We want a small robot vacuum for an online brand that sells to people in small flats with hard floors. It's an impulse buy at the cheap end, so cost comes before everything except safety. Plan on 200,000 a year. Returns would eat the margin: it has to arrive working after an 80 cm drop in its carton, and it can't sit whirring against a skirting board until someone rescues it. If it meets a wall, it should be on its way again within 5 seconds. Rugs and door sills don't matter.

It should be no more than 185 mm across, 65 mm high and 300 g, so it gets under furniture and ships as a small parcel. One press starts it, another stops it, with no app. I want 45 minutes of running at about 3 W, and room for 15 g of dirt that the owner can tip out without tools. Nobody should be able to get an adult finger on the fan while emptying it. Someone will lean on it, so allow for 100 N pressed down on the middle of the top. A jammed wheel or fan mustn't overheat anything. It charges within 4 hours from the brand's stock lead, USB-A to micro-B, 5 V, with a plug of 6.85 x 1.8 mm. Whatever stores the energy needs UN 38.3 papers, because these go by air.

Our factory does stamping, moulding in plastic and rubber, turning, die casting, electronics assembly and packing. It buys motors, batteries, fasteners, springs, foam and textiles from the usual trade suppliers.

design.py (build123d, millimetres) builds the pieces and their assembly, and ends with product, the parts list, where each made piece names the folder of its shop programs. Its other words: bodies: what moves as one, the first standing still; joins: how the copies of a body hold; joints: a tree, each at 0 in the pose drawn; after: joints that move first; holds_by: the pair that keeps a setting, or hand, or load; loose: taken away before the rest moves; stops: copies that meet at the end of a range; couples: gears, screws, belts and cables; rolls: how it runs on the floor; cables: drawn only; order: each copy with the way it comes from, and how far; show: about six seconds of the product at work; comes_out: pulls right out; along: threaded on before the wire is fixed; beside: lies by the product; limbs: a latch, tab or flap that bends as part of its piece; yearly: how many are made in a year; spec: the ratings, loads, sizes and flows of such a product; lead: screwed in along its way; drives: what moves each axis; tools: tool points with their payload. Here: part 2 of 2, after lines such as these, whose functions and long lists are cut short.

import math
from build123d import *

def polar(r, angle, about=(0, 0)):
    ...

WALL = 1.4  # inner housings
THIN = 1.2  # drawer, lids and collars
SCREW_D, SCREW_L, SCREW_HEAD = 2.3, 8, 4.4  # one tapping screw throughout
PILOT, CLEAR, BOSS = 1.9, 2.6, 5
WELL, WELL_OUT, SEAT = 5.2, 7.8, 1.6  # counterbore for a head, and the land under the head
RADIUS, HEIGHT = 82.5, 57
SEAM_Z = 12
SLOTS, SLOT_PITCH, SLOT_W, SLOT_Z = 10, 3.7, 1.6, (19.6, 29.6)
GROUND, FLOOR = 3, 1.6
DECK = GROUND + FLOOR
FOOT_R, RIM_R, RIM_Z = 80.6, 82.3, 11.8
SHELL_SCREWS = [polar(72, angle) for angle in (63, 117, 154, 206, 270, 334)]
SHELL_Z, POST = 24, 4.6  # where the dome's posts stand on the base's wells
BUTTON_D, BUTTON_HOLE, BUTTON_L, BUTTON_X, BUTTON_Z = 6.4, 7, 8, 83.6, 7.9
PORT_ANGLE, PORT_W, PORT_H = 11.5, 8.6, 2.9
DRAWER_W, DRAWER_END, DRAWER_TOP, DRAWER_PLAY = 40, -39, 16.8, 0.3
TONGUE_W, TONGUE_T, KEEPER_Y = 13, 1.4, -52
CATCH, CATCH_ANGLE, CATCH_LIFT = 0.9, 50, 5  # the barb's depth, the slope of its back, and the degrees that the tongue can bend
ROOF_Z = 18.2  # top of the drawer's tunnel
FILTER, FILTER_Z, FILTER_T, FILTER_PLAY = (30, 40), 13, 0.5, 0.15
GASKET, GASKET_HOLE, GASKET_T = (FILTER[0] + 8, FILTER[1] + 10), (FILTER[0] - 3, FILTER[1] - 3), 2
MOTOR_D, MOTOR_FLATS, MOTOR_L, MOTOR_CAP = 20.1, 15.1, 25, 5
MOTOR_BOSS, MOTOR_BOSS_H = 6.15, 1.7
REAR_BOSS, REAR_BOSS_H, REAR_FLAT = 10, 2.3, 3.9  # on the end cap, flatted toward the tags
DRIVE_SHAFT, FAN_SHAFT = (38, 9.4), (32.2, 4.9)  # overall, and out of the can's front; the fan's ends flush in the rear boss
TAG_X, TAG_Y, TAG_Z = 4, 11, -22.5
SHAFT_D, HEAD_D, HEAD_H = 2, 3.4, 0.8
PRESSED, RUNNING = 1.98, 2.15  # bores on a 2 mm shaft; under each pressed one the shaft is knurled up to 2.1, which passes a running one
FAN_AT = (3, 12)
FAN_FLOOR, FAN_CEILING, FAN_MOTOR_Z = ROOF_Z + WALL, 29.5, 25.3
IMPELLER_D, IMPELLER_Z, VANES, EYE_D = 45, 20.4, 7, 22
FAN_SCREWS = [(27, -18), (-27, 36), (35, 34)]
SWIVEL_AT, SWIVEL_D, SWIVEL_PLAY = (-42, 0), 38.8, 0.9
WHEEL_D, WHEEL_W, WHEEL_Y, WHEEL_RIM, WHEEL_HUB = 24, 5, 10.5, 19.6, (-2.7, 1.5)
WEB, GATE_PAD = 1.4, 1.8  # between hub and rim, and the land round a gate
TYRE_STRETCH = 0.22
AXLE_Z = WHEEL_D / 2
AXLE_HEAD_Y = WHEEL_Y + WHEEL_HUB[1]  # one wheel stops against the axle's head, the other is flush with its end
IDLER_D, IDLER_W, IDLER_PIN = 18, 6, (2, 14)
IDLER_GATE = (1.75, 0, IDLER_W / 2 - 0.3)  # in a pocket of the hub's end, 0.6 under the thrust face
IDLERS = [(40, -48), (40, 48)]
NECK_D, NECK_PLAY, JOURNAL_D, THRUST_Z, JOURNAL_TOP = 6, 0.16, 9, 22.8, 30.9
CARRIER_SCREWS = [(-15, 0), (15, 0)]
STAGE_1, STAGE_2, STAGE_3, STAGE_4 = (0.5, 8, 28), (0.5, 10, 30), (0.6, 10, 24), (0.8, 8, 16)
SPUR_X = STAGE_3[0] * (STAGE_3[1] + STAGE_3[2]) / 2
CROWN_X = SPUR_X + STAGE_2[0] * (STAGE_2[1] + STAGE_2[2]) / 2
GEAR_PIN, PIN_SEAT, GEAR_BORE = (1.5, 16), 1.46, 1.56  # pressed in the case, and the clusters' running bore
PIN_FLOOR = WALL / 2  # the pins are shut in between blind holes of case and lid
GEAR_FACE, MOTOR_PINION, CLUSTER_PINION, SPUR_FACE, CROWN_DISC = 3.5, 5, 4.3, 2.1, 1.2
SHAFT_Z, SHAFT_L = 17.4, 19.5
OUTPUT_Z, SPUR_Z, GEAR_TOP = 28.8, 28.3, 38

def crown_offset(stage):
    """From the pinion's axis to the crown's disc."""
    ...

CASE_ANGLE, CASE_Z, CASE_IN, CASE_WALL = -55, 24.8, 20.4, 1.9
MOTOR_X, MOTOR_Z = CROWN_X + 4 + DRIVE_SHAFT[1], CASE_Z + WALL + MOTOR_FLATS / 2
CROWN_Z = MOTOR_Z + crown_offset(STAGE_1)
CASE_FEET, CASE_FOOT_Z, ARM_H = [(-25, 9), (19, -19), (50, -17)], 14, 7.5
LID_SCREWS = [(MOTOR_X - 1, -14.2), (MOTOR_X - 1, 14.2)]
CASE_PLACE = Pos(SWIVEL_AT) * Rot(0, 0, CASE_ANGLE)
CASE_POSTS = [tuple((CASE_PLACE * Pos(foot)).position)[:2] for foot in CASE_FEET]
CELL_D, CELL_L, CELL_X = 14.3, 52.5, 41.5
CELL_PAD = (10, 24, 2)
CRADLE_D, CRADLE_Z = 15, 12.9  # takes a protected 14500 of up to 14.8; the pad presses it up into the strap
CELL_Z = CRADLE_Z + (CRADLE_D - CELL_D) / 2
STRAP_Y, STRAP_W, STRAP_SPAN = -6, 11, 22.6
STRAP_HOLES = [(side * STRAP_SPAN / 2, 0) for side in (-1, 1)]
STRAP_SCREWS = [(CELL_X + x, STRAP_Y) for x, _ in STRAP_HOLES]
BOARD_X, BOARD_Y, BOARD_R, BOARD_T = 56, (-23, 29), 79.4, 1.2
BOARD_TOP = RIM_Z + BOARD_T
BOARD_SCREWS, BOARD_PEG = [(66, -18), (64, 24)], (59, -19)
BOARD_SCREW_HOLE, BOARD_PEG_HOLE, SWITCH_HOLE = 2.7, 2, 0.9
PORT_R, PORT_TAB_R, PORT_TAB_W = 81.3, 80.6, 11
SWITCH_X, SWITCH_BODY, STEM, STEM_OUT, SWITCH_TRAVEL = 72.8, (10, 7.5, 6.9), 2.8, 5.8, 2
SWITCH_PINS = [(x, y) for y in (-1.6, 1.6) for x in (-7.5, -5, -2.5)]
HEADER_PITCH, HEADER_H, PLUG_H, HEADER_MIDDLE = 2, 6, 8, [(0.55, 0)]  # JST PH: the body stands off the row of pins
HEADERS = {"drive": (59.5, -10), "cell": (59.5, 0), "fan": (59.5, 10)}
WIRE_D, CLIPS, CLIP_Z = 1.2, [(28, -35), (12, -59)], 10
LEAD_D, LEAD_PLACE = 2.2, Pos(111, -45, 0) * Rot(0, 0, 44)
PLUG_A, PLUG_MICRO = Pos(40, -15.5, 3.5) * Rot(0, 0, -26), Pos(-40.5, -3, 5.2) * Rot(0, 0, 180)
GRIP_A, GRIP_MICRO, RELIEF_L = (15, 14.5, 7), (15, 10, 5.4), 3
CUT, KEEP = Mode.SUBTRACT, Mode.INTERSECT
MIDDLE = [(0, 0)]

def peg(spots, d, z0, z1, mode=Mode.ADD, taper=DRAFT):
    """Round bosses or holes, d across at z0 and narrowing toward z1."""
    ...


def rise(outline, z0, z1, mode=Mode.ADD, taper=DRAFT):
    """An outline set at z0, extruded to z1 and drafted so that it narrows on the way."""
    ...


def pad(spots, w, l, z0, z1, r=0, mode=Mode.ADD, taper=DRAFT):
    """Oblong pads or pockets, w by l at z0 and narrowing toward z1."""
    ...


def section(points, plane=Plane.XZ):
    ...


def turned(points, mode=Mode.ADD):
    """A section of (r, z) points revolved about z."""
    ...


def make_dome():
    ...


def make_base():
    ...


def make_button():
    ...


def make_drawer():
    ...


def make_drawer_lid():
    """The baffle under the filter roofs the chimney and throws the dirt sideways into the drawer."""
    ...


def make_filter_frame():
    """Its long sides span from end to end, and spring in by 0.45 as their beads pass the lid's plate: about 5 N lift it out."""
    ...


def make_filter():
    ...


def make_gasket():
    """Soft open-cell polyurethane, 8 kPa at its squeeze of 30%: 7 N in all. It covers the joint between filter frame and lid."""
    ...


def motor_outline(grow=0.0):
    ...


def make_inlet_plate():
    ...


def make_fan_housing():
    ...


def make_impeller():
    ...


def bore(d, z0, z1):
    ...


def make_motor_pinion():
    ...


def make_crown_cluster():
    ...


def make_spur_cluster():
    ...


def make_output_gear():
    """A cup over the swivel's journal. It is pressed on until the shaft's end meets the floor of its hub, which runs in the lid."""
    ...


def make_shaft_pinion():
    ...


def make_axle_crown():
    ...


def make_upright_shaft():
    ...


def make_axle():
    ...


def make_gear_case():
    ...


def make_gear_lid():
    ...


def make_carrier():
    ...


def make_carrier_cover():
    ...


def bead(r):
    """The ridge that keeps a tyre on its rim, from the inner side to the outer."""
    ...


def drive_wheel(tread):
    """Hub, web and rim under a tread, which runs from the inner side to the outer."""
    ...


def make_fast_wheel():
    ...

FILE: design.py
def make_slip_wheel():
    """Bare and hard: it grips enough to hold the course, and is the one that skids at a wall."""
    r, w = WHEEL_D / 2, WHEEL_W / 2
    return drive_wheel([(r - 0.5, -w), (r - 0.03, 0.8 - w), (r, 0), (r - 0.03, w - 0.8), (r - 0.5, w)])


def make_tyre():
    """As moulded: stretched on its rim, it grows to the size of the slip wheel, so that the pair runs straight."""
    tread = WHEEL_D / 2 - TYRE_STRETCH
    with BuildPart() as tyre:
        turned([*bead(WHEEL_RIM / 2 - TYRE_STRETCH), (tread, WHEEL_W / 2), (tread, -WHEEL_W / 2)])
        fillet(tyre.edges().filter_by(GeomType.CIRCLE).group_by(SortBy.RADIUS)[-1], 0.8)
    return tyre.part


def make_idler():
    r, w = IDLER_D / 2, IDLER_W / 2
    side = [(0, w + 0.3), (2.3, w + 0.3), (2.4, WEB / 2), (r - 1.6, WEB / 2), (r - 1.5, w), (r - 0.5, w), (r - 0.05, w - 0.8), (r, 0)]
    with BuildPart() as idler:
        turned(side + [(x, -z) for x, z in side[-2::-1]])
        bore(RUNNING + 0.05, -w - 0.3, w + 0.3)
        pad([IDLER_GATE[:2]], 2 * IDLER_GATE[0], GATE_PAD, w + 0.3, IDLER_GATE[2], mode=CUT, taper=5)
    return idler.part


# Board, cell pad and strap


def board_outline():
    with BuildSketch() as outline:
        with Locations((BOARD_X, BOARD_Y[0])):
            Rectangle(40, BOARD_Y[1] - BOARD_Y[0], align=Align.MIN)
        Circle(BOARD_R, mode=KEEP)
        with PolarLocations(PORT_TAB_R - 3, 1, PORT_ANGLE):
            Rectangle(6, PORT_TAB_W)
        fillet(outline.vertices(), 0.6)
    return outline.sketch


def make_board():
    with BuildPart() as board:
        extrude(board_outline(), BOARD_T)
        peg(BOARD_SCREWS, BOARD_SCREW_HOLE, 0, BOARD_T, CUT, 0)
        peg([BOARD_PEG], BOARD_PEG_HOLE, 0, BOARD_T, CUT, 0)
        peg([(SWITCH_X + x, y) for x, y in SWITCH_PINS], SWITCH_HOLE, 0, BOARD_T, CUT, 0)
        peg([(x, y + side * HEADER_PITCH / 2) for x, y in HEADERS.values() for side in (-1, 1)], 0.75, 0, BOARD_T, CUT, 0)
    return board.part


def make_cell_pad():
    with BuildPart() as foam:
        pad(MIDDLE, *CELL_PAD[:2], 0, CELL_PAD[2], 1.5, taper=0)
    return foam.part


def make_cell_strap():
    """A saddle that holds the cell down in its cradle; the cell's axis lies along y."""
    with BuildPart() as strap:
        with BuildSketch(Plane.XZ):
            Circle(CRADLE_D / 2 + WALL)
            Rectangle(STRAP_SPAN + BOSS + 0.6, 2 * SEAT)
            Circle(CRADLE_D / 2, mode=CUT)
        extrude(amount=STRAP_W, both=True)
        pad(MIDDLE, STRAP_SPAN + BOSS + 0.4, STRAP_W, 0, CRADLE_D, 2.5, KEEP)
        peg(STRAP_HOLES, CLEAR, 0, SEAT, CUT, 0)
    return strap.part


# Bought parts


def make_motor():
    """Size 130: the can's front on z = 0, its solder tags on the +y flat of the end cap."""
    with BuildPart() as motor:
        rise(motor_outline(), 0, MOTOR_CAP - MOTOR_L, taper=0)
        fillet(motor.faces().sort_by(Axis.Z)[-1].edges(), 0.9)
        rise(motor_outline(), MOTOR_CAP - MOTOR_L, -MOTOR_L, taper=0)
        pad([(side * MOTOR_D / 2, 0) for side in (-1, 1)], 1.8, 6, MOTOR_CAP - MOTOR_L, -MOTOR_L, mode=CUT, taper=0)  # the end cap's two crimp recesses
        peg(MIDDLE, MOTOR_BOSS, 0, MOTOR_BOSS_H, taper=0)
        peg(MIDDLE, REAR_BOSS, -MOTOR_L, -MOTOR_L - REAR_BOSS_H, taper=0)
        pad([(0, REAR_FLAT + 1)], REAR_BOSS, 2, -MOTOR_L, -MOTOR_L - REAR_BOSS_H, mode=CUT, taper=0)
        peg(MIDDLE, SHAFT_D + 0.04, MOTOR_BOSS_H, -MOTOR_L - REAR_BOSS_H, CUT, 0)
        pad([(side * TAG_X, TAG_Y - 2.5) for side in (-1, 1)], 2, 5, TAG_Z - 0.2, TAG_Z + 0.2, taper=0)
    return motor.part


def make_motor_shaft(length, out):  # drawn without its knurl
    with BuildPart() as shaft:
        peg(MIDDLE, SHAFT_D, out - length, out, taper=0)
        chamfer(shaft.edges().group_by(Axis.Z)[-1], 0.2)
    return shaft.part


def make_capacitor():
    with BuildPart() as capacitor:
        Cylinder(2, 1.8, rotation=(90, 0, 0))
        fillet(capacitor.edges().filter_by(GeomType.CIRCLE), 0.7)
        Cylinder(0.25, 2 * TAG_X - 2, rotation=(0, 90, 0))
    return capacitor.part


def make_screw():
    with BuildPart() as screw:
        turned([(0, -SCREW_L), (0.25, -SCREW_L), (SCREW_D / 2, 1.8 - SCREW_L), (SCREW_D / 2, 0), (SCREW_HEAD / 2, 0), (SCREW_HEAD / 2, 1.1), (1.45, 1.9), (0, 1.9)])
        for w, l in ((2.4, 0.5), (0.5, 2.4)):  # cross recess
            pad(MIDDLE, w, l, 0.8, 2, mode=CUT, taper=0)
    return screw.part


def make_pin(d, length):
    with BuildPart() as pin:
        peg(MIDDLE, d, 0, length, taper=0)
        chamfer(pin.edges().filter_by(GeomType.CIRCLE), d / 10)
    return pin.part


def make_cell():
    with BuildPart() as cell:
        Cylinder(CELL_D / 2, CELL_L)
        fillet(cell.edges().filter_by(GeomType.CIRCLE), 0.8)
    return cell.part


def make_switch_body():
    """It hangs under the board, whose underside is z = 0; the stem leaves toward +x."""
    long, wide, high = SWITCH_BODY
    with BuildPart() as body:
        pad([(-long / 2, 0)], long, wide, 0, -high, taper=0)
        peg(SWITCH_PINS, 0.6, 0, BOARD_T + 1.2, taper=0)
        with Locations((0, 0, BUTTON_Z - RIM_Z)):
            Box(2, STEM + 0.1, STEM + 0.1, mode=CUT)
            with Locations((-0.8, 0, 0)):
                Box(SWITCH_TRAVEL + 1, STEM + 1.1, STEM + 1.1, align=(Align.MAX, Align.CENTER, Align.CENTER), mode=CUT)
    return body.part


def make_switch_stem():
    with BuildPart() as stem:
        pad(MIDDLE, STEM, STEM, -0.8, STEM_OUT, taper=0)
        chamfer(stem.edges().group_by(Axis.Z)[-1], 0.2)
        pad(MIDDLE, STEM + 1, STEM + 1, -1.8, -0.8, taper=0)
    return stem.part


def micro_section(w, h):
    """USB micro-B: the two corners toward -z are cut off."""
    return section([(-w / 2, h / 2), (-w / 2, 0.7 - h / 2), (0.7 - w / 2, -h / 2), (w / 2 - 0.7, -h / 2), (w / 2, 0.7 - h / 2), (w / 2, h / 2)], Plane.YZ)


def make_usb_socket():
    """USB micro-B receptacle, 6.9 x 1.85 inside; its mouth is at x = 0."""
    with BuildPart() as socket:
        extrude(micro_section(7.5, 2.5), 5, dir=(-1, 0, 0))
        extrude(micro_section(6.9, 1.85), 3.7, dir=(-1, 0, 0), mode=CUT)
        pad([(-2.3, 0)], 3, 5, -0.05, 0.55, taper=0)
    return socket.part


def make_header():
    with BuildPart() as header:
        pad(HEADER_MIDDLE, 4.5, 5.9, 0, HEADER_H, taper=0)
        pad(HEADER_MIDDLE, 3.4, 4.8, 1.5, HEADER_H, mode=CUT, taper=0)
        pad([(-1.45, 0)], 1, 2, 2.5, HEADER_H, mode=CUT, taper=0)  # keyway
        peg([(0, side * HEADER_PITCH / 2) for side in (-1, 1)], 0.6, 0, -3.2, taper=0)
    return header.part


def make_plug():
    with BuildPart() as plug:
        pad(HEADER_MIDDLE, 3.42, 4.82, 1.5, HEADER_H, taper=0)
        pad([(-1.35, 0)], 0.6, 1.8, 2.7, HEADER_H, taper=0)
        pad(HEADER_MIDDLE, 4.4, 5.8, HEADER_H, PLUG_H, taper=0)
        peg([(0, side * HEADER_PITCH / 2) for side in (-1, 1)], WIRE_D + 0.1, PLUG_H, HEADER_H - 2, CUT, 0)
    return plug.part


def make_lead():
    """The cord of the charging lead, hanked through its tie."""
    low, high = 1.8, 4.3
    ends = [[tuple((place * Pos(-grip[0] - RELIEF_L - out, 0, 0)).position) for out in (0, 4)] for place, grip in ((PLUG_MICRO, GRIP_MICRO), (PLUG_A, GRIP_A))]
    hank = [(0, 2.7, high), (9, 6.4, 5), (19, 13.5, 5.5), (23.5, 11.5, 4.5), (21, 6.6, 1.8), (10, 4.6, 1.2), (0, 4, low),
            (-13, 10, 1.1), (-24, 8, 1.1), (-29.5, 1, 1.1), (-26, -7.5, 1.1), (-14, -8.8, 1.1), (0, -4, low),
            (13, -4, 1.1), (28, -3.8, 1.1), (34, -3.2, 2), (34, 2.4, 2), (26, 3.2, 1.1), (13, 1.9, 1.1), (0, 1.4, low),
            (-12, 6.6, 1.1), (-22, 5, 1.1), (-26, 0.4, 1.1), (-22.5, -4.8, 1.1), (-12, -5, 1.1), (0, -1.4, low),
            (11, -1.2, 1.1), (23, -1.1, 1.6), (28.5, -0.6, 4.4), (27.5, 5, 5), (15, 4.4, 4.4), (0, 0, high),
            (-13, -4.2, 4.3), (-17, -7, 4), (-15, -11, 3.6), (-9, -9, 3.8), (-2, -2.9, high), (10, -3, 4.2)]
    corners = [Vector(p) for p in ends[0] + hank + ends[1][::-1]]
    with BuildPart() as lead:
        with BuildLine() as cord:
            last = corners[0]
            for before, corner, after in zip(corners, corners[1:], corners[2:]):
                reach = 0.48 * min((corner - before).length, (after - corner).length)
                straight = Line(last, corner + (before - corner).normalized() * reach)
                last = corner + (after - corner).normalized() * reach
                TangentArc(straight @ 1, last, tangent=straight % 1)
            Line(last, corners[-1])
        with BuildSketch(Plane(corners[0], z_dir=corners[1] - corners[0])):
            Circle(LEAD_D / 2)
        sweep(path=cord.wire())
    return lead.part


def make_grip(long, wide, thick):
    with BuildPart() as grip:
        pad([(-long / 2, 0)], long, wide, -thick / 2, thick / 2, taper=0)
        fillet(grip.edges().filter_by(Axis.Z).group_by(Axis.X)[0], 0.42 * wide)
        fillet(grip.faces().filter_by(Plane.XY).edges(), 0.6)
        with Locations((-long, 0, 0)):
            Cylinder(2, 2 * RELIEF_L, rotation=(0, 90, 0))  # strain relief
    return grip.part


def make_lead_tie():
    with BuildPart() as tie:
        with BuildSketch(Plane.YZ):
            with Locations((0, 3.1)):
                RectangleRounded(13, 6.2, 2)
                RectangleRounded(11.8, 5, 1.4, mode=CUT)
        extrude(amount=0.9, both=True)
    return tie.part


def make_plug_a():
    """USB-A shell, 12 x 4.5."""
    with BuildPart() as shell:
        pad([(6, 0)], 12, 12, -2.25, 2.25, taper=0)
        pad([(7.5, 0)], 9, 11.4, -0.1, 1.95, mode=CUT, taper=0)
        pad([(5.8, -2.8), (5.8, 2.8)], 2, 2.3, 1.9, 2.25, mode=CUT, taper=0)
    return shell.part


def make_plug_micro():
    """USB micro-B shell, 6.85 x 1.8."""
    with BuildPart() as shell:
        extrude(micro_section(6.85, 1.8), 6, dir=(1, 0, 0))
        pad([(4, 0)], 4, 5.2, -0.1, 0.6, mode=CUT, taper=0)
        pad([(3.5, -2.2), (3.5, 2.2)], 3, 0.5, 0.7, 0.9, mode=CUT, taper=0)  # latch springs
    return shell.part


if __name__ == "__main__":
    screw, motor, capacitor = make_screw(), make_motor(), make_capacitor()
    gear_pin, idler_pin, idler, header, plug = make_pin(*GEAR_PIN), make_pin(*IDLER_PIN), make_idler(), make_header(), make_plug()
    swivel, flip, to_plus_y, to_minus_y = Pos(SWIVEL_AT), Rot(180, 0, 0), Rot(-90, 0, 0), Rot(90, 0, 0)
    drive_motor = CASE_PLACE * Pos(MOTOR_X, 0, MOTOR_Z) * Rot(0, -90, 0) * Rot(0, 0, -90)
    fan_motor = Pos(*FAN_AT, FAN_MOTOR_Z) * Rot(0, 0, 90) * flip
    on_tags = Pos(0, TAG_Y - 2, TAG_Z)
    fast, slip = swivel * Pos(0, WHEEL_Y, AXLE_Z) * to_plus_y, swivel * Pos(0, -WHEEL_Y, AXLE_Z) * to_minus_y
    assembly = Compound(children=[
        Pos() * make_base(),  # Base-1
        Pos() * make_dome(),  # Dome-1
        *[Pos(*spot, SHELL_Z - SEAT) * flip * screw for spot in SHELL_SCREWS],  # Screw
        Pos(BUTTON_X - BUTTON_L, 0, BUTTON_Z) * Rot(0, 90, 0) * make_button(),  # Button-1
        Pos() * make_drawer(),  # Drawer-1
        Pos() * make_drawer_lid(),  # Drawer lid-1
        Pos(0, FAN_AT[1], FILTER_Z) * make_filter_frame(),  # Filter frame-1
        Pos(0, FAN_AT[1], FILTER_Z + 1) * make_filter(),  # Filter-1
        Pos(0, FAN_AT[1], ROOF_Z - GASKET_T) * make_gasket(),  # Gasket-1
        Pos() * make_inlet_plate(),  # Inlet plate-1
        Pos() * make_fan_housing(),  # Fan housing-1
        Pos(*FAN_AT, IMPELLER_Z) * make_impeller(),  # Impeller-1
        fan_motor * motor,  # Fan motor-1
        fan_motor * make_motor_shaft(*FAN_SHAFT),  # Fan motor shaft-1
        *[Pos(*spot, FAN_FLOOR + SEAT) * screw for spot in FAN_SCREWS],  # Screw
        CASE_PLACE * make_gear_case(),  # Gear case-1
        CASE_PLACE * make_gear_lid(),  # Gear lid-1
        *[Pos(*spot, CASE_FOOT_Z + SEAT) * screw for spot in CASE_POSTS],  # Screw
        *[CASE_PLACE * Pos(*spot, MOTOR_Z + SEAT) * screw for spot in LID_SCREWS],  # Screw
        drive_motor * motor,  # Drive motor-1
        drive_motor * make_motor_shaft(*DRIVE_SHAFT),  # Drive motor shaft-1
        *[place * on_tags * capacitor for place in (drive_motor, fan_motor)],  # Capacitor
        drive_motor * Pos(0, 0, DRIVE_SHAFT[1] - MOTOR_PINION) * Rot(0, 0, 180 / STAGE_1[1]) * make_motor_pinion(),  # Motor pinion-1
        *[CASE_PLACE * Pos(x, 0, CASE_Z + PIN_FLOOR) * gear_pin for x in (SPUR_X, CROWN_X)],  # Gear pin
        CASE_PLACE * Pos(CROWN_X, 0, CROWN_Z) * flip * make_crown_cluster(),  # Crown cluster-1
        CASE_PLACE * Pos(SPUR_X, 0, SPUR_Z) * Rot(0, 0, 180 / STAGE_3[1]) * make_spur_cluster(),  # Spur cluster-1
        CASE_PLACE * Pos(0, 0, OUTPUT_Z) * make_output_gear(),  # Output gear-1
        swivel * Pos(0, 0, SHAFT_Z) * make_upright_shaft(),  # Upright shaft-1
        swivel * Pos(0, 0, SHAFT_Z) * Rot(0, 0, 180 / STAGE_4[1]) * make_shaft_pinion(),  # Shaft pinion-1
        swivel * make_carrier(),  # Carrier-1
        swivel * make_carrier_cover(),  # Carrier cover-1
        *[swivel * Pos(*spot, AXLE_Z - SEAT) * flip * screw for spot in CARRIER_SCREWS],  # Screw
        swivel * Pos(0, AXLE_HEAD_Y, AXLE_Z) * to_minus_y * make_axle(),  # Axle-1
        swivel * Pos(0, crown_offset(STAGE_4), AXLE_Z) * to_minus_y * make_axle_crown(),  # Axle crown-1
        fast * make_fast_wheel(),  # Fast wheel-1
        fast * make_tyre(),  # Tyre-1
        slip * make_slip_wheel(),  # Slip wheel-1
        *[Pos(*spot, IDLER_D / 2) * to_plus_y * idler for spot in IDLERS],  # Idler
        *[Pos(x, y - IDLER_PIN[1] / 2, IDLER_D / 2) * to_plus_y * idler_pin for x, y in IDLERS],  # Idler pin
        Pos(CELL_X, 0, DECK) * make_cell_pad(),  # Cell pad-1
        Pos(CELL_X, 0, CELL_Z) * to_plus_y * make_cell(),  # Cell-1
        Pos(0, 0, RIM_Z) * make_board(),  # Board-1
        *[Pos(*spot, BOARD_TOP) * screw for spot in BOARD_SCREWS],  # Screw
        Pos(CELL_X, STRAP_Y, CRADLE_Z) * make_cell_strap(),  # Cell strap-1
        *[Pos(*spot, CRADLE_Z + SEAT) * screw for spot in STRAP_SCREWS],  # Screw
        Pos(SWITCH_X, 0, RIM_Z) * make_switch_body(),  # Switch-1
        Pos(SWITCH_X, 0, BUTTON_Z) * Rot(0, 90, 0) * make_switch_stem(),  # Switch stem-1
        Rot(0, 0, PORT_ANGLE) * Pos(PORT_R, 0, RIM_Z - 1.25) * flip * make_usb_socket(),  # USB socket-1
        *[Pos(*spot, BOARD_TOP) * header for spot in HEADERS.values()],  # Header
        *[Pos(*spot, BOARD_TOP) * plug for spot in HEADERS.values()],  # Plug
        LEAD_PLACE * make_lead(),  # Lead-1
        LEAD_PLACE * make_lead_tie(),  # Lead tie-1
        LEAD_PLACE * PLUG_A * make_grip(*GRIP_A),  # Lead grip A-1
        LEAD_PLACE * PLUG_MICRO * make_grip(*GRIP_MICRO),  # Lead grip micro-1
        LEAD_PLACE * PLUG_A * make_plug_a(),  # Lead plug A-1
        LEAD_PLACE * PLUG_MICRO * make_plug_micro(),  # Lead plug micro-1
    ])


def copies(name, *numbers):
    return [f"{name}-{n}" for n in numbers]


def moulded(name, material, finish):
    return {name: {"folder": name.lower().replace(" ", "_"), "material": material, "finish": finish}}


def hinge(name, on, at, axis):
    return {"name": name, "type": "hinge", "on": on, "moves": name, "at": list(at), "axis": list(axis)}


def put(way, travel, *names):
    return {"put": list(names), "from": list(way), "travel": travel}


def in_case(x, y, z):
    return list((CASE_PLACE * Pos(x, y, z)).position)


def wire(finish, *points):
    """A 26 AWG wire through points, heading from each one's neighbour before to the one after."""
    ways = [(Vector(b) - Vector(a)).normalized() for a, b in zip([points[0], *points], [*points[1:], points[-1]])]
    return {"d": WIRE_D, "finish": finish, "through": [["frame", list(p), list(w)] for p, w in zip(points, ways)]}


def wire_pairs():
    wires, top = [], BOARD_TOP + PLUG_H
    for side, finish in ((-1, "red plastic"), (1, "black plastic")):
        start = {name: [(x, y + side * HEADER_PITCH / 2, top + up) for up in (-1, 3)] for name, (x, y) in HEADERS.items()}
        tag = MOTOR_X - TAG_Z, side * TAG_X
        wires += [
            wire(finish, *start["drive"], (57, -17 + side, 28 + side), (51, -26 + side, 21 + side), (42, -33.5, 10 + side),
                 *[(x + along, y, 7.5 + 0.7 * side) for x, y in CLIPS for along in (3, -3)], (1, -59 - side, 12), (-2, -56 - 2 * side, 26), in_case(tag[0] + 8, tag[1] + 4, 40), in_case(tag[0] + 4.5, tag[1] + 1, 44), in_case(tag[0] + 0.3, tag[1], MOTOR_Z + TAG_Y - 0.7)),
            wire(finish, *start["cell"], (55, 5 + side, 28), (48 + side, 16, 26), (CELL_X + 2 * side, 28, 23), (CELL_X + 2 * side, 32, 19), (CELL_X + 2 * side, 30, CELL_Z + 3), (CELL_X + 2 * side, CELL_L / 2, CELL_Z + 2)),
            wire(finish, *start["fan"], (53, 10 + side, 33), (38, 11 + side, 36), (25, FAN_AT[1] + 2 * side, 43), (FAN_AT[0] + TAG_Y, FAN_AT[1] + side * TAG_X, FAN_MOTOR_Z - TAG_Z)),
        ]
    return wires


ABOVE, BELOW = (0, 0, 1), (0, 0, -1)
MOTOR_WAY = [*polar(-1, CASE_ANGLE), 0]
RATIOS = [stage[2] / stage[1] for stage in (STAGE_1, STAGE_2, STAGE_3, STAGE_4)]
BLACK, WHITE, GREY, NATURAL = "black plastic", "white plastic", "grey plastic", "#efe9d6 plastic"
DRIVE_MOTOR, FAN_MOTOR = (f"small brushed DC motor 130 with side tags and knurled shaft {shaft[0]} long, 3.7 V, {rpm} rpm without load" for shaft, rpm in ((DRIVE_SHAFT, 10300), (FAN_SHAFT, 13000)))
SWITCH, LEAD = "PCB latching push switch, right-angle, self-locking, 30 V 0.3 A", "USB-A to micro-B charging lead, 5 V 1 A"
LEAD_COPIES = [f"Lead{part}-1" for part in ("", " tie", " grip A", " grip micro", " plug A", " plug micro")]
CONNECTOR = "JST PH connector, 2 poles, 2 A"

product = {
    "name": "Mini bump-and-go robot vacuum cleaner",
    "yearly": 200000,
    "pieces": {
        **moulded("Dome", "ABS", WHITE),
        **moulded("Base", "ABS", BLACK),
        **moulded("Button", "ABS", BLACK),
        **moulded("Drawer", "ABS", BLACK),
        **moulded("Drawer lid", "ABS", GREY),
        **moulded("Filter frame", "PP", WHITE),
        **moulded("Inlet plate", "ABS", BLACK),
        **moulded("Fan housing", "ABS", BLACK),
        **moulded("Impeller", "ABS", WHITE),
        **moulded("Gear case", "PA6", GREY),
        **moulded("Gear lid", "PA6", GREY),
        **moulded("Motor pinion", "PA6", NATURAL),
        **moulded("Crown cluster", "acetal (POM)", WHITE),
        **moulded("Spur cluster", "PA6", NATURAL),
        **moulded("Output gear", "acetal (POM)", WHITE),
        **moulded("Shaft pinion", "PA6", NATURAL),
        **moulded("Axle crown", "acetal (POM)", WHITE),
        **moulded("Carrier", "acetal (POM)", BLACK),
        **moulded("Carrier cover", "ABS", BLACK),
        **moulded("Fast wheel", "ABS", BLACK),
        **moulded("Slip wheel", "ABS", BLACK),
        **moulded("Tyre", "TPE", "dark grey rubber"),
        **moulded("Idler", "ABS", BLACK),
        **moulded("Cell strap", "ABS", BLACK),
        "Upright shaft": {"folder": "upright_shaft", "material": "cold-heading steel C10C", "finish": "nickel"},
        "Axle": {"folder": "axle", "material": "cold-heading steel C10C", "finish": "nickel"},
        "Filter": {"folder": "filter", "material": "fabric", "finish": "white fabric"},
        "Gasket": {"folder": "gasket", "material": "foam", "finish": "black foam"},
        "Cell pad": {"folder": "cell_pad", "material": "foam", "finish": "black foam"},
        "Board": {"folder": "board", "material": "FR4", "finish": "green"},
        "Screw": {"bought": f"TAPPING {SCREW_D}x{SCREW_L}"},
        "Gear pin": {"bought": "ISO2338 {}x{}".format(*GEAR_PIN)},
        "Idler pin": {"bought": "ISO2338 {}x{}".format(*IDLER_PIN)},
        "Drive motor": {"bought": DRIVE_MOTOR, "material": "steel", "finish": "zinc steel", "grams": 16.6},
        "Drive motor shaft": {"bought": DRIVE_MOTOR, "material": "steel", "finish": "steel", "grams": 0.3},
        "Fan motor": {"bought": FAN_MOTOR, "material": "steel", "finish": "zinc steel", "grams": 16.6},
        "Fan motor shaft": {"bought": FAN_MOTOR, "material": "steel", "finish": "steel", "grams": 0.3},
        "Capacitor": {"bought": "ceramic disc capacitor 100 nF 50 V", "material": "ceramic", "finish": "#c98a3a plastic", "grams": 0.1},
        "Cell": {"bought": "lithium-ion cell 14500, 3.7 V, 0.8 Ah, with protection circuit and leads", "material": "steel", "finish": "blue plastic", "grams": 21},
        "Switch": {"bought": SWITCH, "material": "pa66", "finish": GREY, "grams": 0.9},
        "Switch stem": {"bought": SWITCH, "material": "pom", "finish": WHITE, "grams": 0.1},
        "USB socket": {"bought": "USB micro-B receptacle for a board, 5 V 1.8 A", "material": "stainless steel 304", "finish": "nickel", "grams": 0.3},
        "Header": {"bought": CONNECTOR + ", header B2B-PH-K", "material": "pa66", "finish": WHITE, "grams": 0.15},
        "Plug": {"bought": CONNECTOR + ", crimp housing PHR-2", "material": "pa66", "finish": WHITE, "grams": 0.15},
        "Lead": {"bought": LEAD, "material": "pvc", "finish": WHITE, "grams": 3},
        "Lead grip A": {"bought": LEAD, "material": "pvc", "finish": WHITE, "grams": 2},
        "Lead grip micro": {"bought": LEAD, "material": "pvc", "finish": WHITE, "grams": 1},
        "Lead tie": {"bought": LEAD, "material": "pvc", "finish": WHITE, "grams": 0.1},
        "Lead plug A": {"bought": LEAD, "material": "steel", "finish": "nickel", "grams": 1.3},
        "Lead plug micro": {"bought": LEAD, "material": "stainless steel 304", "finish": "nickel", "grams": 0.2},
    },
    "bodies": {
        "frame": ["Base-1"],
        "swivel": ["Carrier-1", "Carrier cover-1", *copies("Screw", 15, 16)],
        "axle": ["Axle-1", "Axle crown-1", "Fast wheel-1", "Tyre-1", "Slip wheel-1"],
        "upright shaft": ["Upright shaft-1", "Shaft pinion-1", "Output gear-1"],
        "spur cluster": ["Spur cluster-1"],
        "crown cluster": ["Crown cluster-1"],
        "drive rotor": ["Drive motor shaft-1", "Motor pinion-1"],
        "fan": ["Fan motor shaft-1", "Impeller-1"],
        "left idler": ["Idler-1"],
        "right idler": ["Idler-2"],
        "button": ["Switch stem-1", "Button-1"],
        "lead": LEAD_COPIES,
        "drawer": ["Drawer-1", "Drawer lid-1", "Filter frame-1", "Filter-1"],
    },
    "joins": [
        ["Button-1", "Switch stem-1", "press"],
        ["Drawer lid-1", "Drawer-1", "snap"],  # ramped both ways: a nail lifts it over each bead with about 12 N
        ["Filter frame-1", "Drawer lid-1", "snap"],  # a nail under either lug lifts it out
        ["Filter-1", "Filter frame-1", "weld"],  # heat-sealed all round
        ["Gasket-1", "Inlet plate-1", "glue"],
        ["Fan motor-1", "Fan housing-1", "snap"],
        ["Impeller-1", "Fan motor shaft-1", "press"],
        ["Motor pinion-1", "Drive motor shaft-1", "press"],
        ["Capacitor-1", "Drive motor-1", "solder"],
        ["Capacitor-2", "Fan motor-1", "solder"],
        *[[name, "Upright shaft-1", "press"] for name in ("Output gear-1", "Shaft pinion-1")],
        *[[name, "Axle-1", "press"] for name in ("Fast wheel-1", "Axle crown-1", "Slip wheel-1")],
        ["Tyre-1", "Fast wheel-1", "press"],
        *[[pin, "Gear case-1", "press"] for pin in copies("Gear pin", 1, 2)],
        *[[pin, "Base-1", "snap"] for pin in copies("Idler pin", 1, 2)],
        ["Cell pad-1", "Base-1", "glue"],  # the pad is self-adhesive on both sides
        ["Cell-1", "Cell pad-1", "glue"],
        *[[name, "Board-1", "solder"] for name in ("Switch-1", "USB socket-1", *copies("Header", 1, 2, 3))],
        *[[f"Plug-{n}", f"Header-{n}", "press"] for n in (1, 2, 3)],  # the connector's own friction lock holds it
    ],
    "joints": [
        hinge("upright shaft", "frame", (*SWIVEL_AT, OUTPUT_Z), ABOVE),
        hinge("swivel", "upright shaft", (*SWIVEL_AT, THRUST_Z), BELOW),
        hinge("axle", "swivel", (*SWIVEL_AT, AXLE_Z), (0, -1, 0)),
        hinge("spur cluster", "frame", in_case(SPUR_X, 0, SPUR_Z), ABOVE),
        hinge("crown cluster", "frame", in_case(CROWN_X, 0, CROWN_Z), ABOVE),
        hinge("drive rotor", "frame", in_case(MOTOR_X, 0, MOTOR_Z), MOTOR_WAY),
        hinge("fan", "frame", (*FAN_AT, FAN_MOTOR_Z), ABOVE),
        hinge("left idler", "frame", (*IDLERS[0], IDLER_D / 2), (0, -1, 0)),
        hinge("right idler", "frame", (*IDLERS[1], IDLER_D / 2), (0, -1, 0)),
        {"name": "button", "type": "slide", "on": "frame", "moves": "button", "at": [SWITCH_X, 0, BUTTON_Z], "axis": [-1, 0, 0], "range": [0, SWITCH_TRAVEL]},
        {"name": "drawer", "type": "slide", "on": "frame", "moves": "drawer", "at": [0, 0, DECK], "axis": [0, 1, 0], "range": [0, 140], "comes_out": True, "after": {"catch": CATCH_LIFT}, "holds_by": ["Drawer-1", "Base-1"]},
        {"name": "lead", "type": "slide", "on": "frame", "moves": "lead", "at": list(LEAD_PLACE.position), "axis": [1, 0, 0], "range": [0, 310], "loose": True},
    ],
    "limbs": [{"name": "catch", "of": "Drawer-1", "box": [[-TONGUE_W, KEEPER_Y - 4, RIM_Z - CATCH - 0.5], [TONGUE_W, DRAWER_END - THIN / 2, SEAM_Z + 2]], "at": [0, DRAWER_END, SEAM_Z + TONGUE_T / 2], "axis": [-1, 0, 0], "range": [0, CATCH_LIFT]}],
    "stops": [{"joint": "drawer", "at": 0, "between": ["Drawer-1", "Base-1"]}],
    # The last stage is a differential: while swivel and upright shaft turn alike, the carrier stands still and the robot cruises.
    # Both wheels are fast on the axle, 10.5 off the swivel, and carry 0.57 N each; the pinion's reaction acts 6.7 off it.
    # Cruising takes 0.03 N: neither wheel slips, so the pair holds its course on the floor (3.6 N mm, against 0.5 in the greased journal)
    # and the body trails in behind it. At a wall the slip wheel skids first, at 0.17 N; the tyre, which grips to 0.45 N, rolls round the swivel
    # and turns the carrier with the shaft until the way is free: 17.2 x 0.45 - 3.8 x 0.17 = 7.1 N mm, against 0.7 greased and 2.1 dry.
    "couples": [
        {"follows": "axle", "drive": "swivel", "ratio": 1 / RATIOS[3], "between": ["Axle crown-1", "Shaft pinion-1"]},
        {"follows": "spur cluster", "drive": "upright shaft", "ratio": -RATIOS[2], "between": ["Spur cluster-1", "Output gear-1"]},
        {"follows": "crown cluster", "drive": "spur cluster", "ratio": -RATIOS[1], "between": ["Crown cluster-1", "Spur cluster-1"]},
        {"follows": "drive rotor", "drive": "crown cluster", "ratio": RATIOS[0], "between": ["Motor pinion-1", "Crown cluster-1"]},
    ],
    # The drive motor gives 0.6 mN m at 8,000 rpm and 2.7 mN m stalled; each mesh passes on 90%.
    "drives": [
        {"joint": "upright shaft", "by": ["Drive motor-1", "Drive motor shaft-1"], "rated": 0.011, "peak": 0.049, "speed": 1900},
        {"joint": "fan", "by": ["Fan motor-1", "Fan motor shaft-1"], "rated": 0.0007, "peak": 0.0037, "speed": 63000},
    ],
    "tools": [{"on": "Drawer-1", "at": [0, 0, GROUND], "payload_kg": 0.015}],
    "rolls": {"along": [-1, 0, 0], "wheels": [["axle", "Tyre-1"], ["axle", "Slip wheel-1"], ["left idler", "Idler-1"], ["right idler", "Idler-2"]], "driven_by": "axle"},

    # Rails: 5 V, 0.28 A from the USB socket J1 to the charger U1; 3.7 V, 0.8 A from the protected cell BT1, switched by Q1.
    # Drive motor on J3: 0.37 A at most, 1 A stalled, behind the resettable fuse F1 (holds 0.4 A, trips by 0.8 A); one wire pair.
    # Fan motor on J4: 0.46 A, 1.6 A stalled, behind the resettable fuse F2 (holds 0.6 A, trips by 1.2 A); one wire pair.
    # The latching button SW1 drives the gate of Q1 and is the only stop. Q1 comes on over 0.8 s, so that the slip wheel grips at the start,
    # and stays off while the charging lead is in. There are no brakes, encoders or sensors.
    "cables": wire_pairs(),
    "order": [
        {"group": "fast wheel", "steps": [{"put": ["Fast wheel-1"]}, put((0, 1, 0), 8, "Tyre-1")]},
        {"group": "axle", "steps": [{"put": ["Axle-1"]}, put((0, -1, 0), 30, "@fast wheel"), put((0, -1, 0), 25, "Axle crown-1"), put((0, -1, 0), 10, "Slip wheel-1")]},
        {"group": "shaft", "steps": [{"put": ["Upright shaft-1"]}, put(ABOVE, 25, "Shaft pinion-1")]},
        {"group": "drive motor", "steps": [{"put": ["Drive motor-1", "Drive motor shaft-1"]}, put(MOTOR_WAY, 10, "Motor pinion-1"), put(ABOVE, 8, "Capacitor-1")]},
        # The carrier's cup and neck are greased before it goes in, and the gears before the lid goes on.
        # The output gear is pressed on while the carrier is still open, with an anvil under the shaft's head.
        {"group": "drive", "steps": [
            {"put": ["Gear case-1"]}, put(BELOW, 30, "Carrier-1"), put(BELOW, 30, "@shaft"), put(ABOVE, 15, "Output gear-1"),
            put(BELOW, 20, "@axle"), put(BELOW, 20, "Carrier cover-1"), put(BELOW, 20, *copies("Screw", 15, 16)),
            put(ABOVE, 15, *copies("Gear pin", 1, 2)), put(ABOVE, 15, "Spur cluster-1"),
            put(ABOVE, 20, "@drive motor"), put(ABOVE, 15, "Crown cluster-1"), put(ABOVE, 20, "Gear lid-1"), put(ABOVE, 20, *copies("Screw", 13, 14))]},
        {"group": "fan motor", "steps": [{"put": ["Fan motor-1", "Fan motor shaft-1"]}, put((1, 0, 0), 8, "Capacitor-2")]},
        {"group": "fan", "steps": [{"put": ["Fan housing-1"]}, put(ABOVE, 35, "@fan motor"), put(BELOW, 15, "Impeller-1")]},
        {"group": "inlet", "steps": [{"put": ["Inlet plate-1"]}, put(BELOW, 5, "Gasket-1")]},
        {"group": "board", "steps": [{"put": ["Board-1"]}, put(BELOW, 8, "USB socket-1"), put(BELOW, 8, "Switch-1", "Switch stem-1"), put(ABOVE, 8, *copies("Header", 1, 2, 3))]},
        {"group": "filter", "steps": [{"put": ["Filter frame-1"]}, put(ABOVE, 8, "Filter-1")]},
        {"group": "drawer", "steps": [{"put": ["Drawer-1"]}, put(ABOVE, 10, "Drawer lid-1"), put(ABOVE, 8, "@filter")]},
        *[{"group": f"idler {n}", "steps": [{"put": [f"Idler-{n}"]}, put((0, 1, 0), 15, f"Idler pin-{n}")]} for n in (1, 2)],
        {"put": ["Base-1"]},
        put(BELOW, 20, "@idler 1"),
        put(BELOW, 20, "@idler 2"),
        put(ABOVE, 30, "@drive"),
        put(ABOVE, 30, *copies("Screw", 10, 11, 12)),
        put(ABOVE, 25, "Cell pad-1"),
        put(ABOVE, 25, "Cell-1"),
        put(ABOVE, 25, "Cell strap-1"),
        put(ABOVE, 25, *copies("Screw", 19, 20)),
        put(ABOVE, 30, "@inlet"),
        put(ABOVE, 30, "@fan"),
        put(ABOVE, 30, *copies("Screw", 7, 8, 9)),
        put(ABOVE, 20, "@board"),
        put(ABOVE, 20, *copies("Screw", 17, 18)),
        put((1, 0, 0), 12, "Button-1"),
        put(ABOVE, 10, *copies("Plug", 1, 2, 3)),
        put(ABOVE, 50, "Dome-1"),
        put(BELOW, 30, *copies("Screw", 1, 2, 3, 4, 5, 6)),
        put((0, 1, 0), 140, "@drawer"),
        put(ABOVE, 20, *LEAD_COPIES),
    ],
    "beside": LEAD_COPIES,
    "show": [
        {"move": {"button": SWITCH_TRAVEL}, "seconds": 0.3},
        {"move": {"button": 1.5, "fan": 720}, "seconds": 0.3},
        {"move": {"upright shaft": 2160, "swivel": 2160, "fan": 6480, "lead": 226}, "seconds": 2, "steady": True},
        {"move": {"upright shaft": 2520, "fan": 9360}, "seconds": 1.2, "steady": True},
        {"move": {"upright shaft": 3240, "swivel": 2880, "fan": 11520, "lead": 302}, "seconds": 0.8, "steady": True},
        {"move": {"button": SWITCH_TRAVEL}, "seconds": 0.1},
        {"move": {"button": 0}, "seconds": 0.2},
        {"move": {"catch": CATCH_LIFT}, "seconds": 0.1},
        {"move": {"drawer": 90}, "seconds": 0.8},
        {"move": {"drawer": 0}, "seconds": 0.6},
        {"move": {"catch": 0}, "seconds": 0.1},
    ],
    "spec": {
        "grams": 250,
        "volts": 3.7,
        "watts": 3,
        "run_hours": 0.75,
        "loads": [{"on": "Dome-1", "newtons": 100, "way": [0, 0, -1], "at": [0, 0, HEIGHT]}],  # a hand that leans on it
        "flows": [  # up to the filter cloth, and on from it
            {"of": "air", "in": [0, 0, GROUND + 1], "out": [7, FAN_AT[1], FILTER_Z]},
            {"of": "air", "in": [7, FAN_AT[1], FILTER_Z + 3], "out": [SLOT_PITCH / 2, 79, sum(SLOT_Z) / 2]},
        ],
    },
}
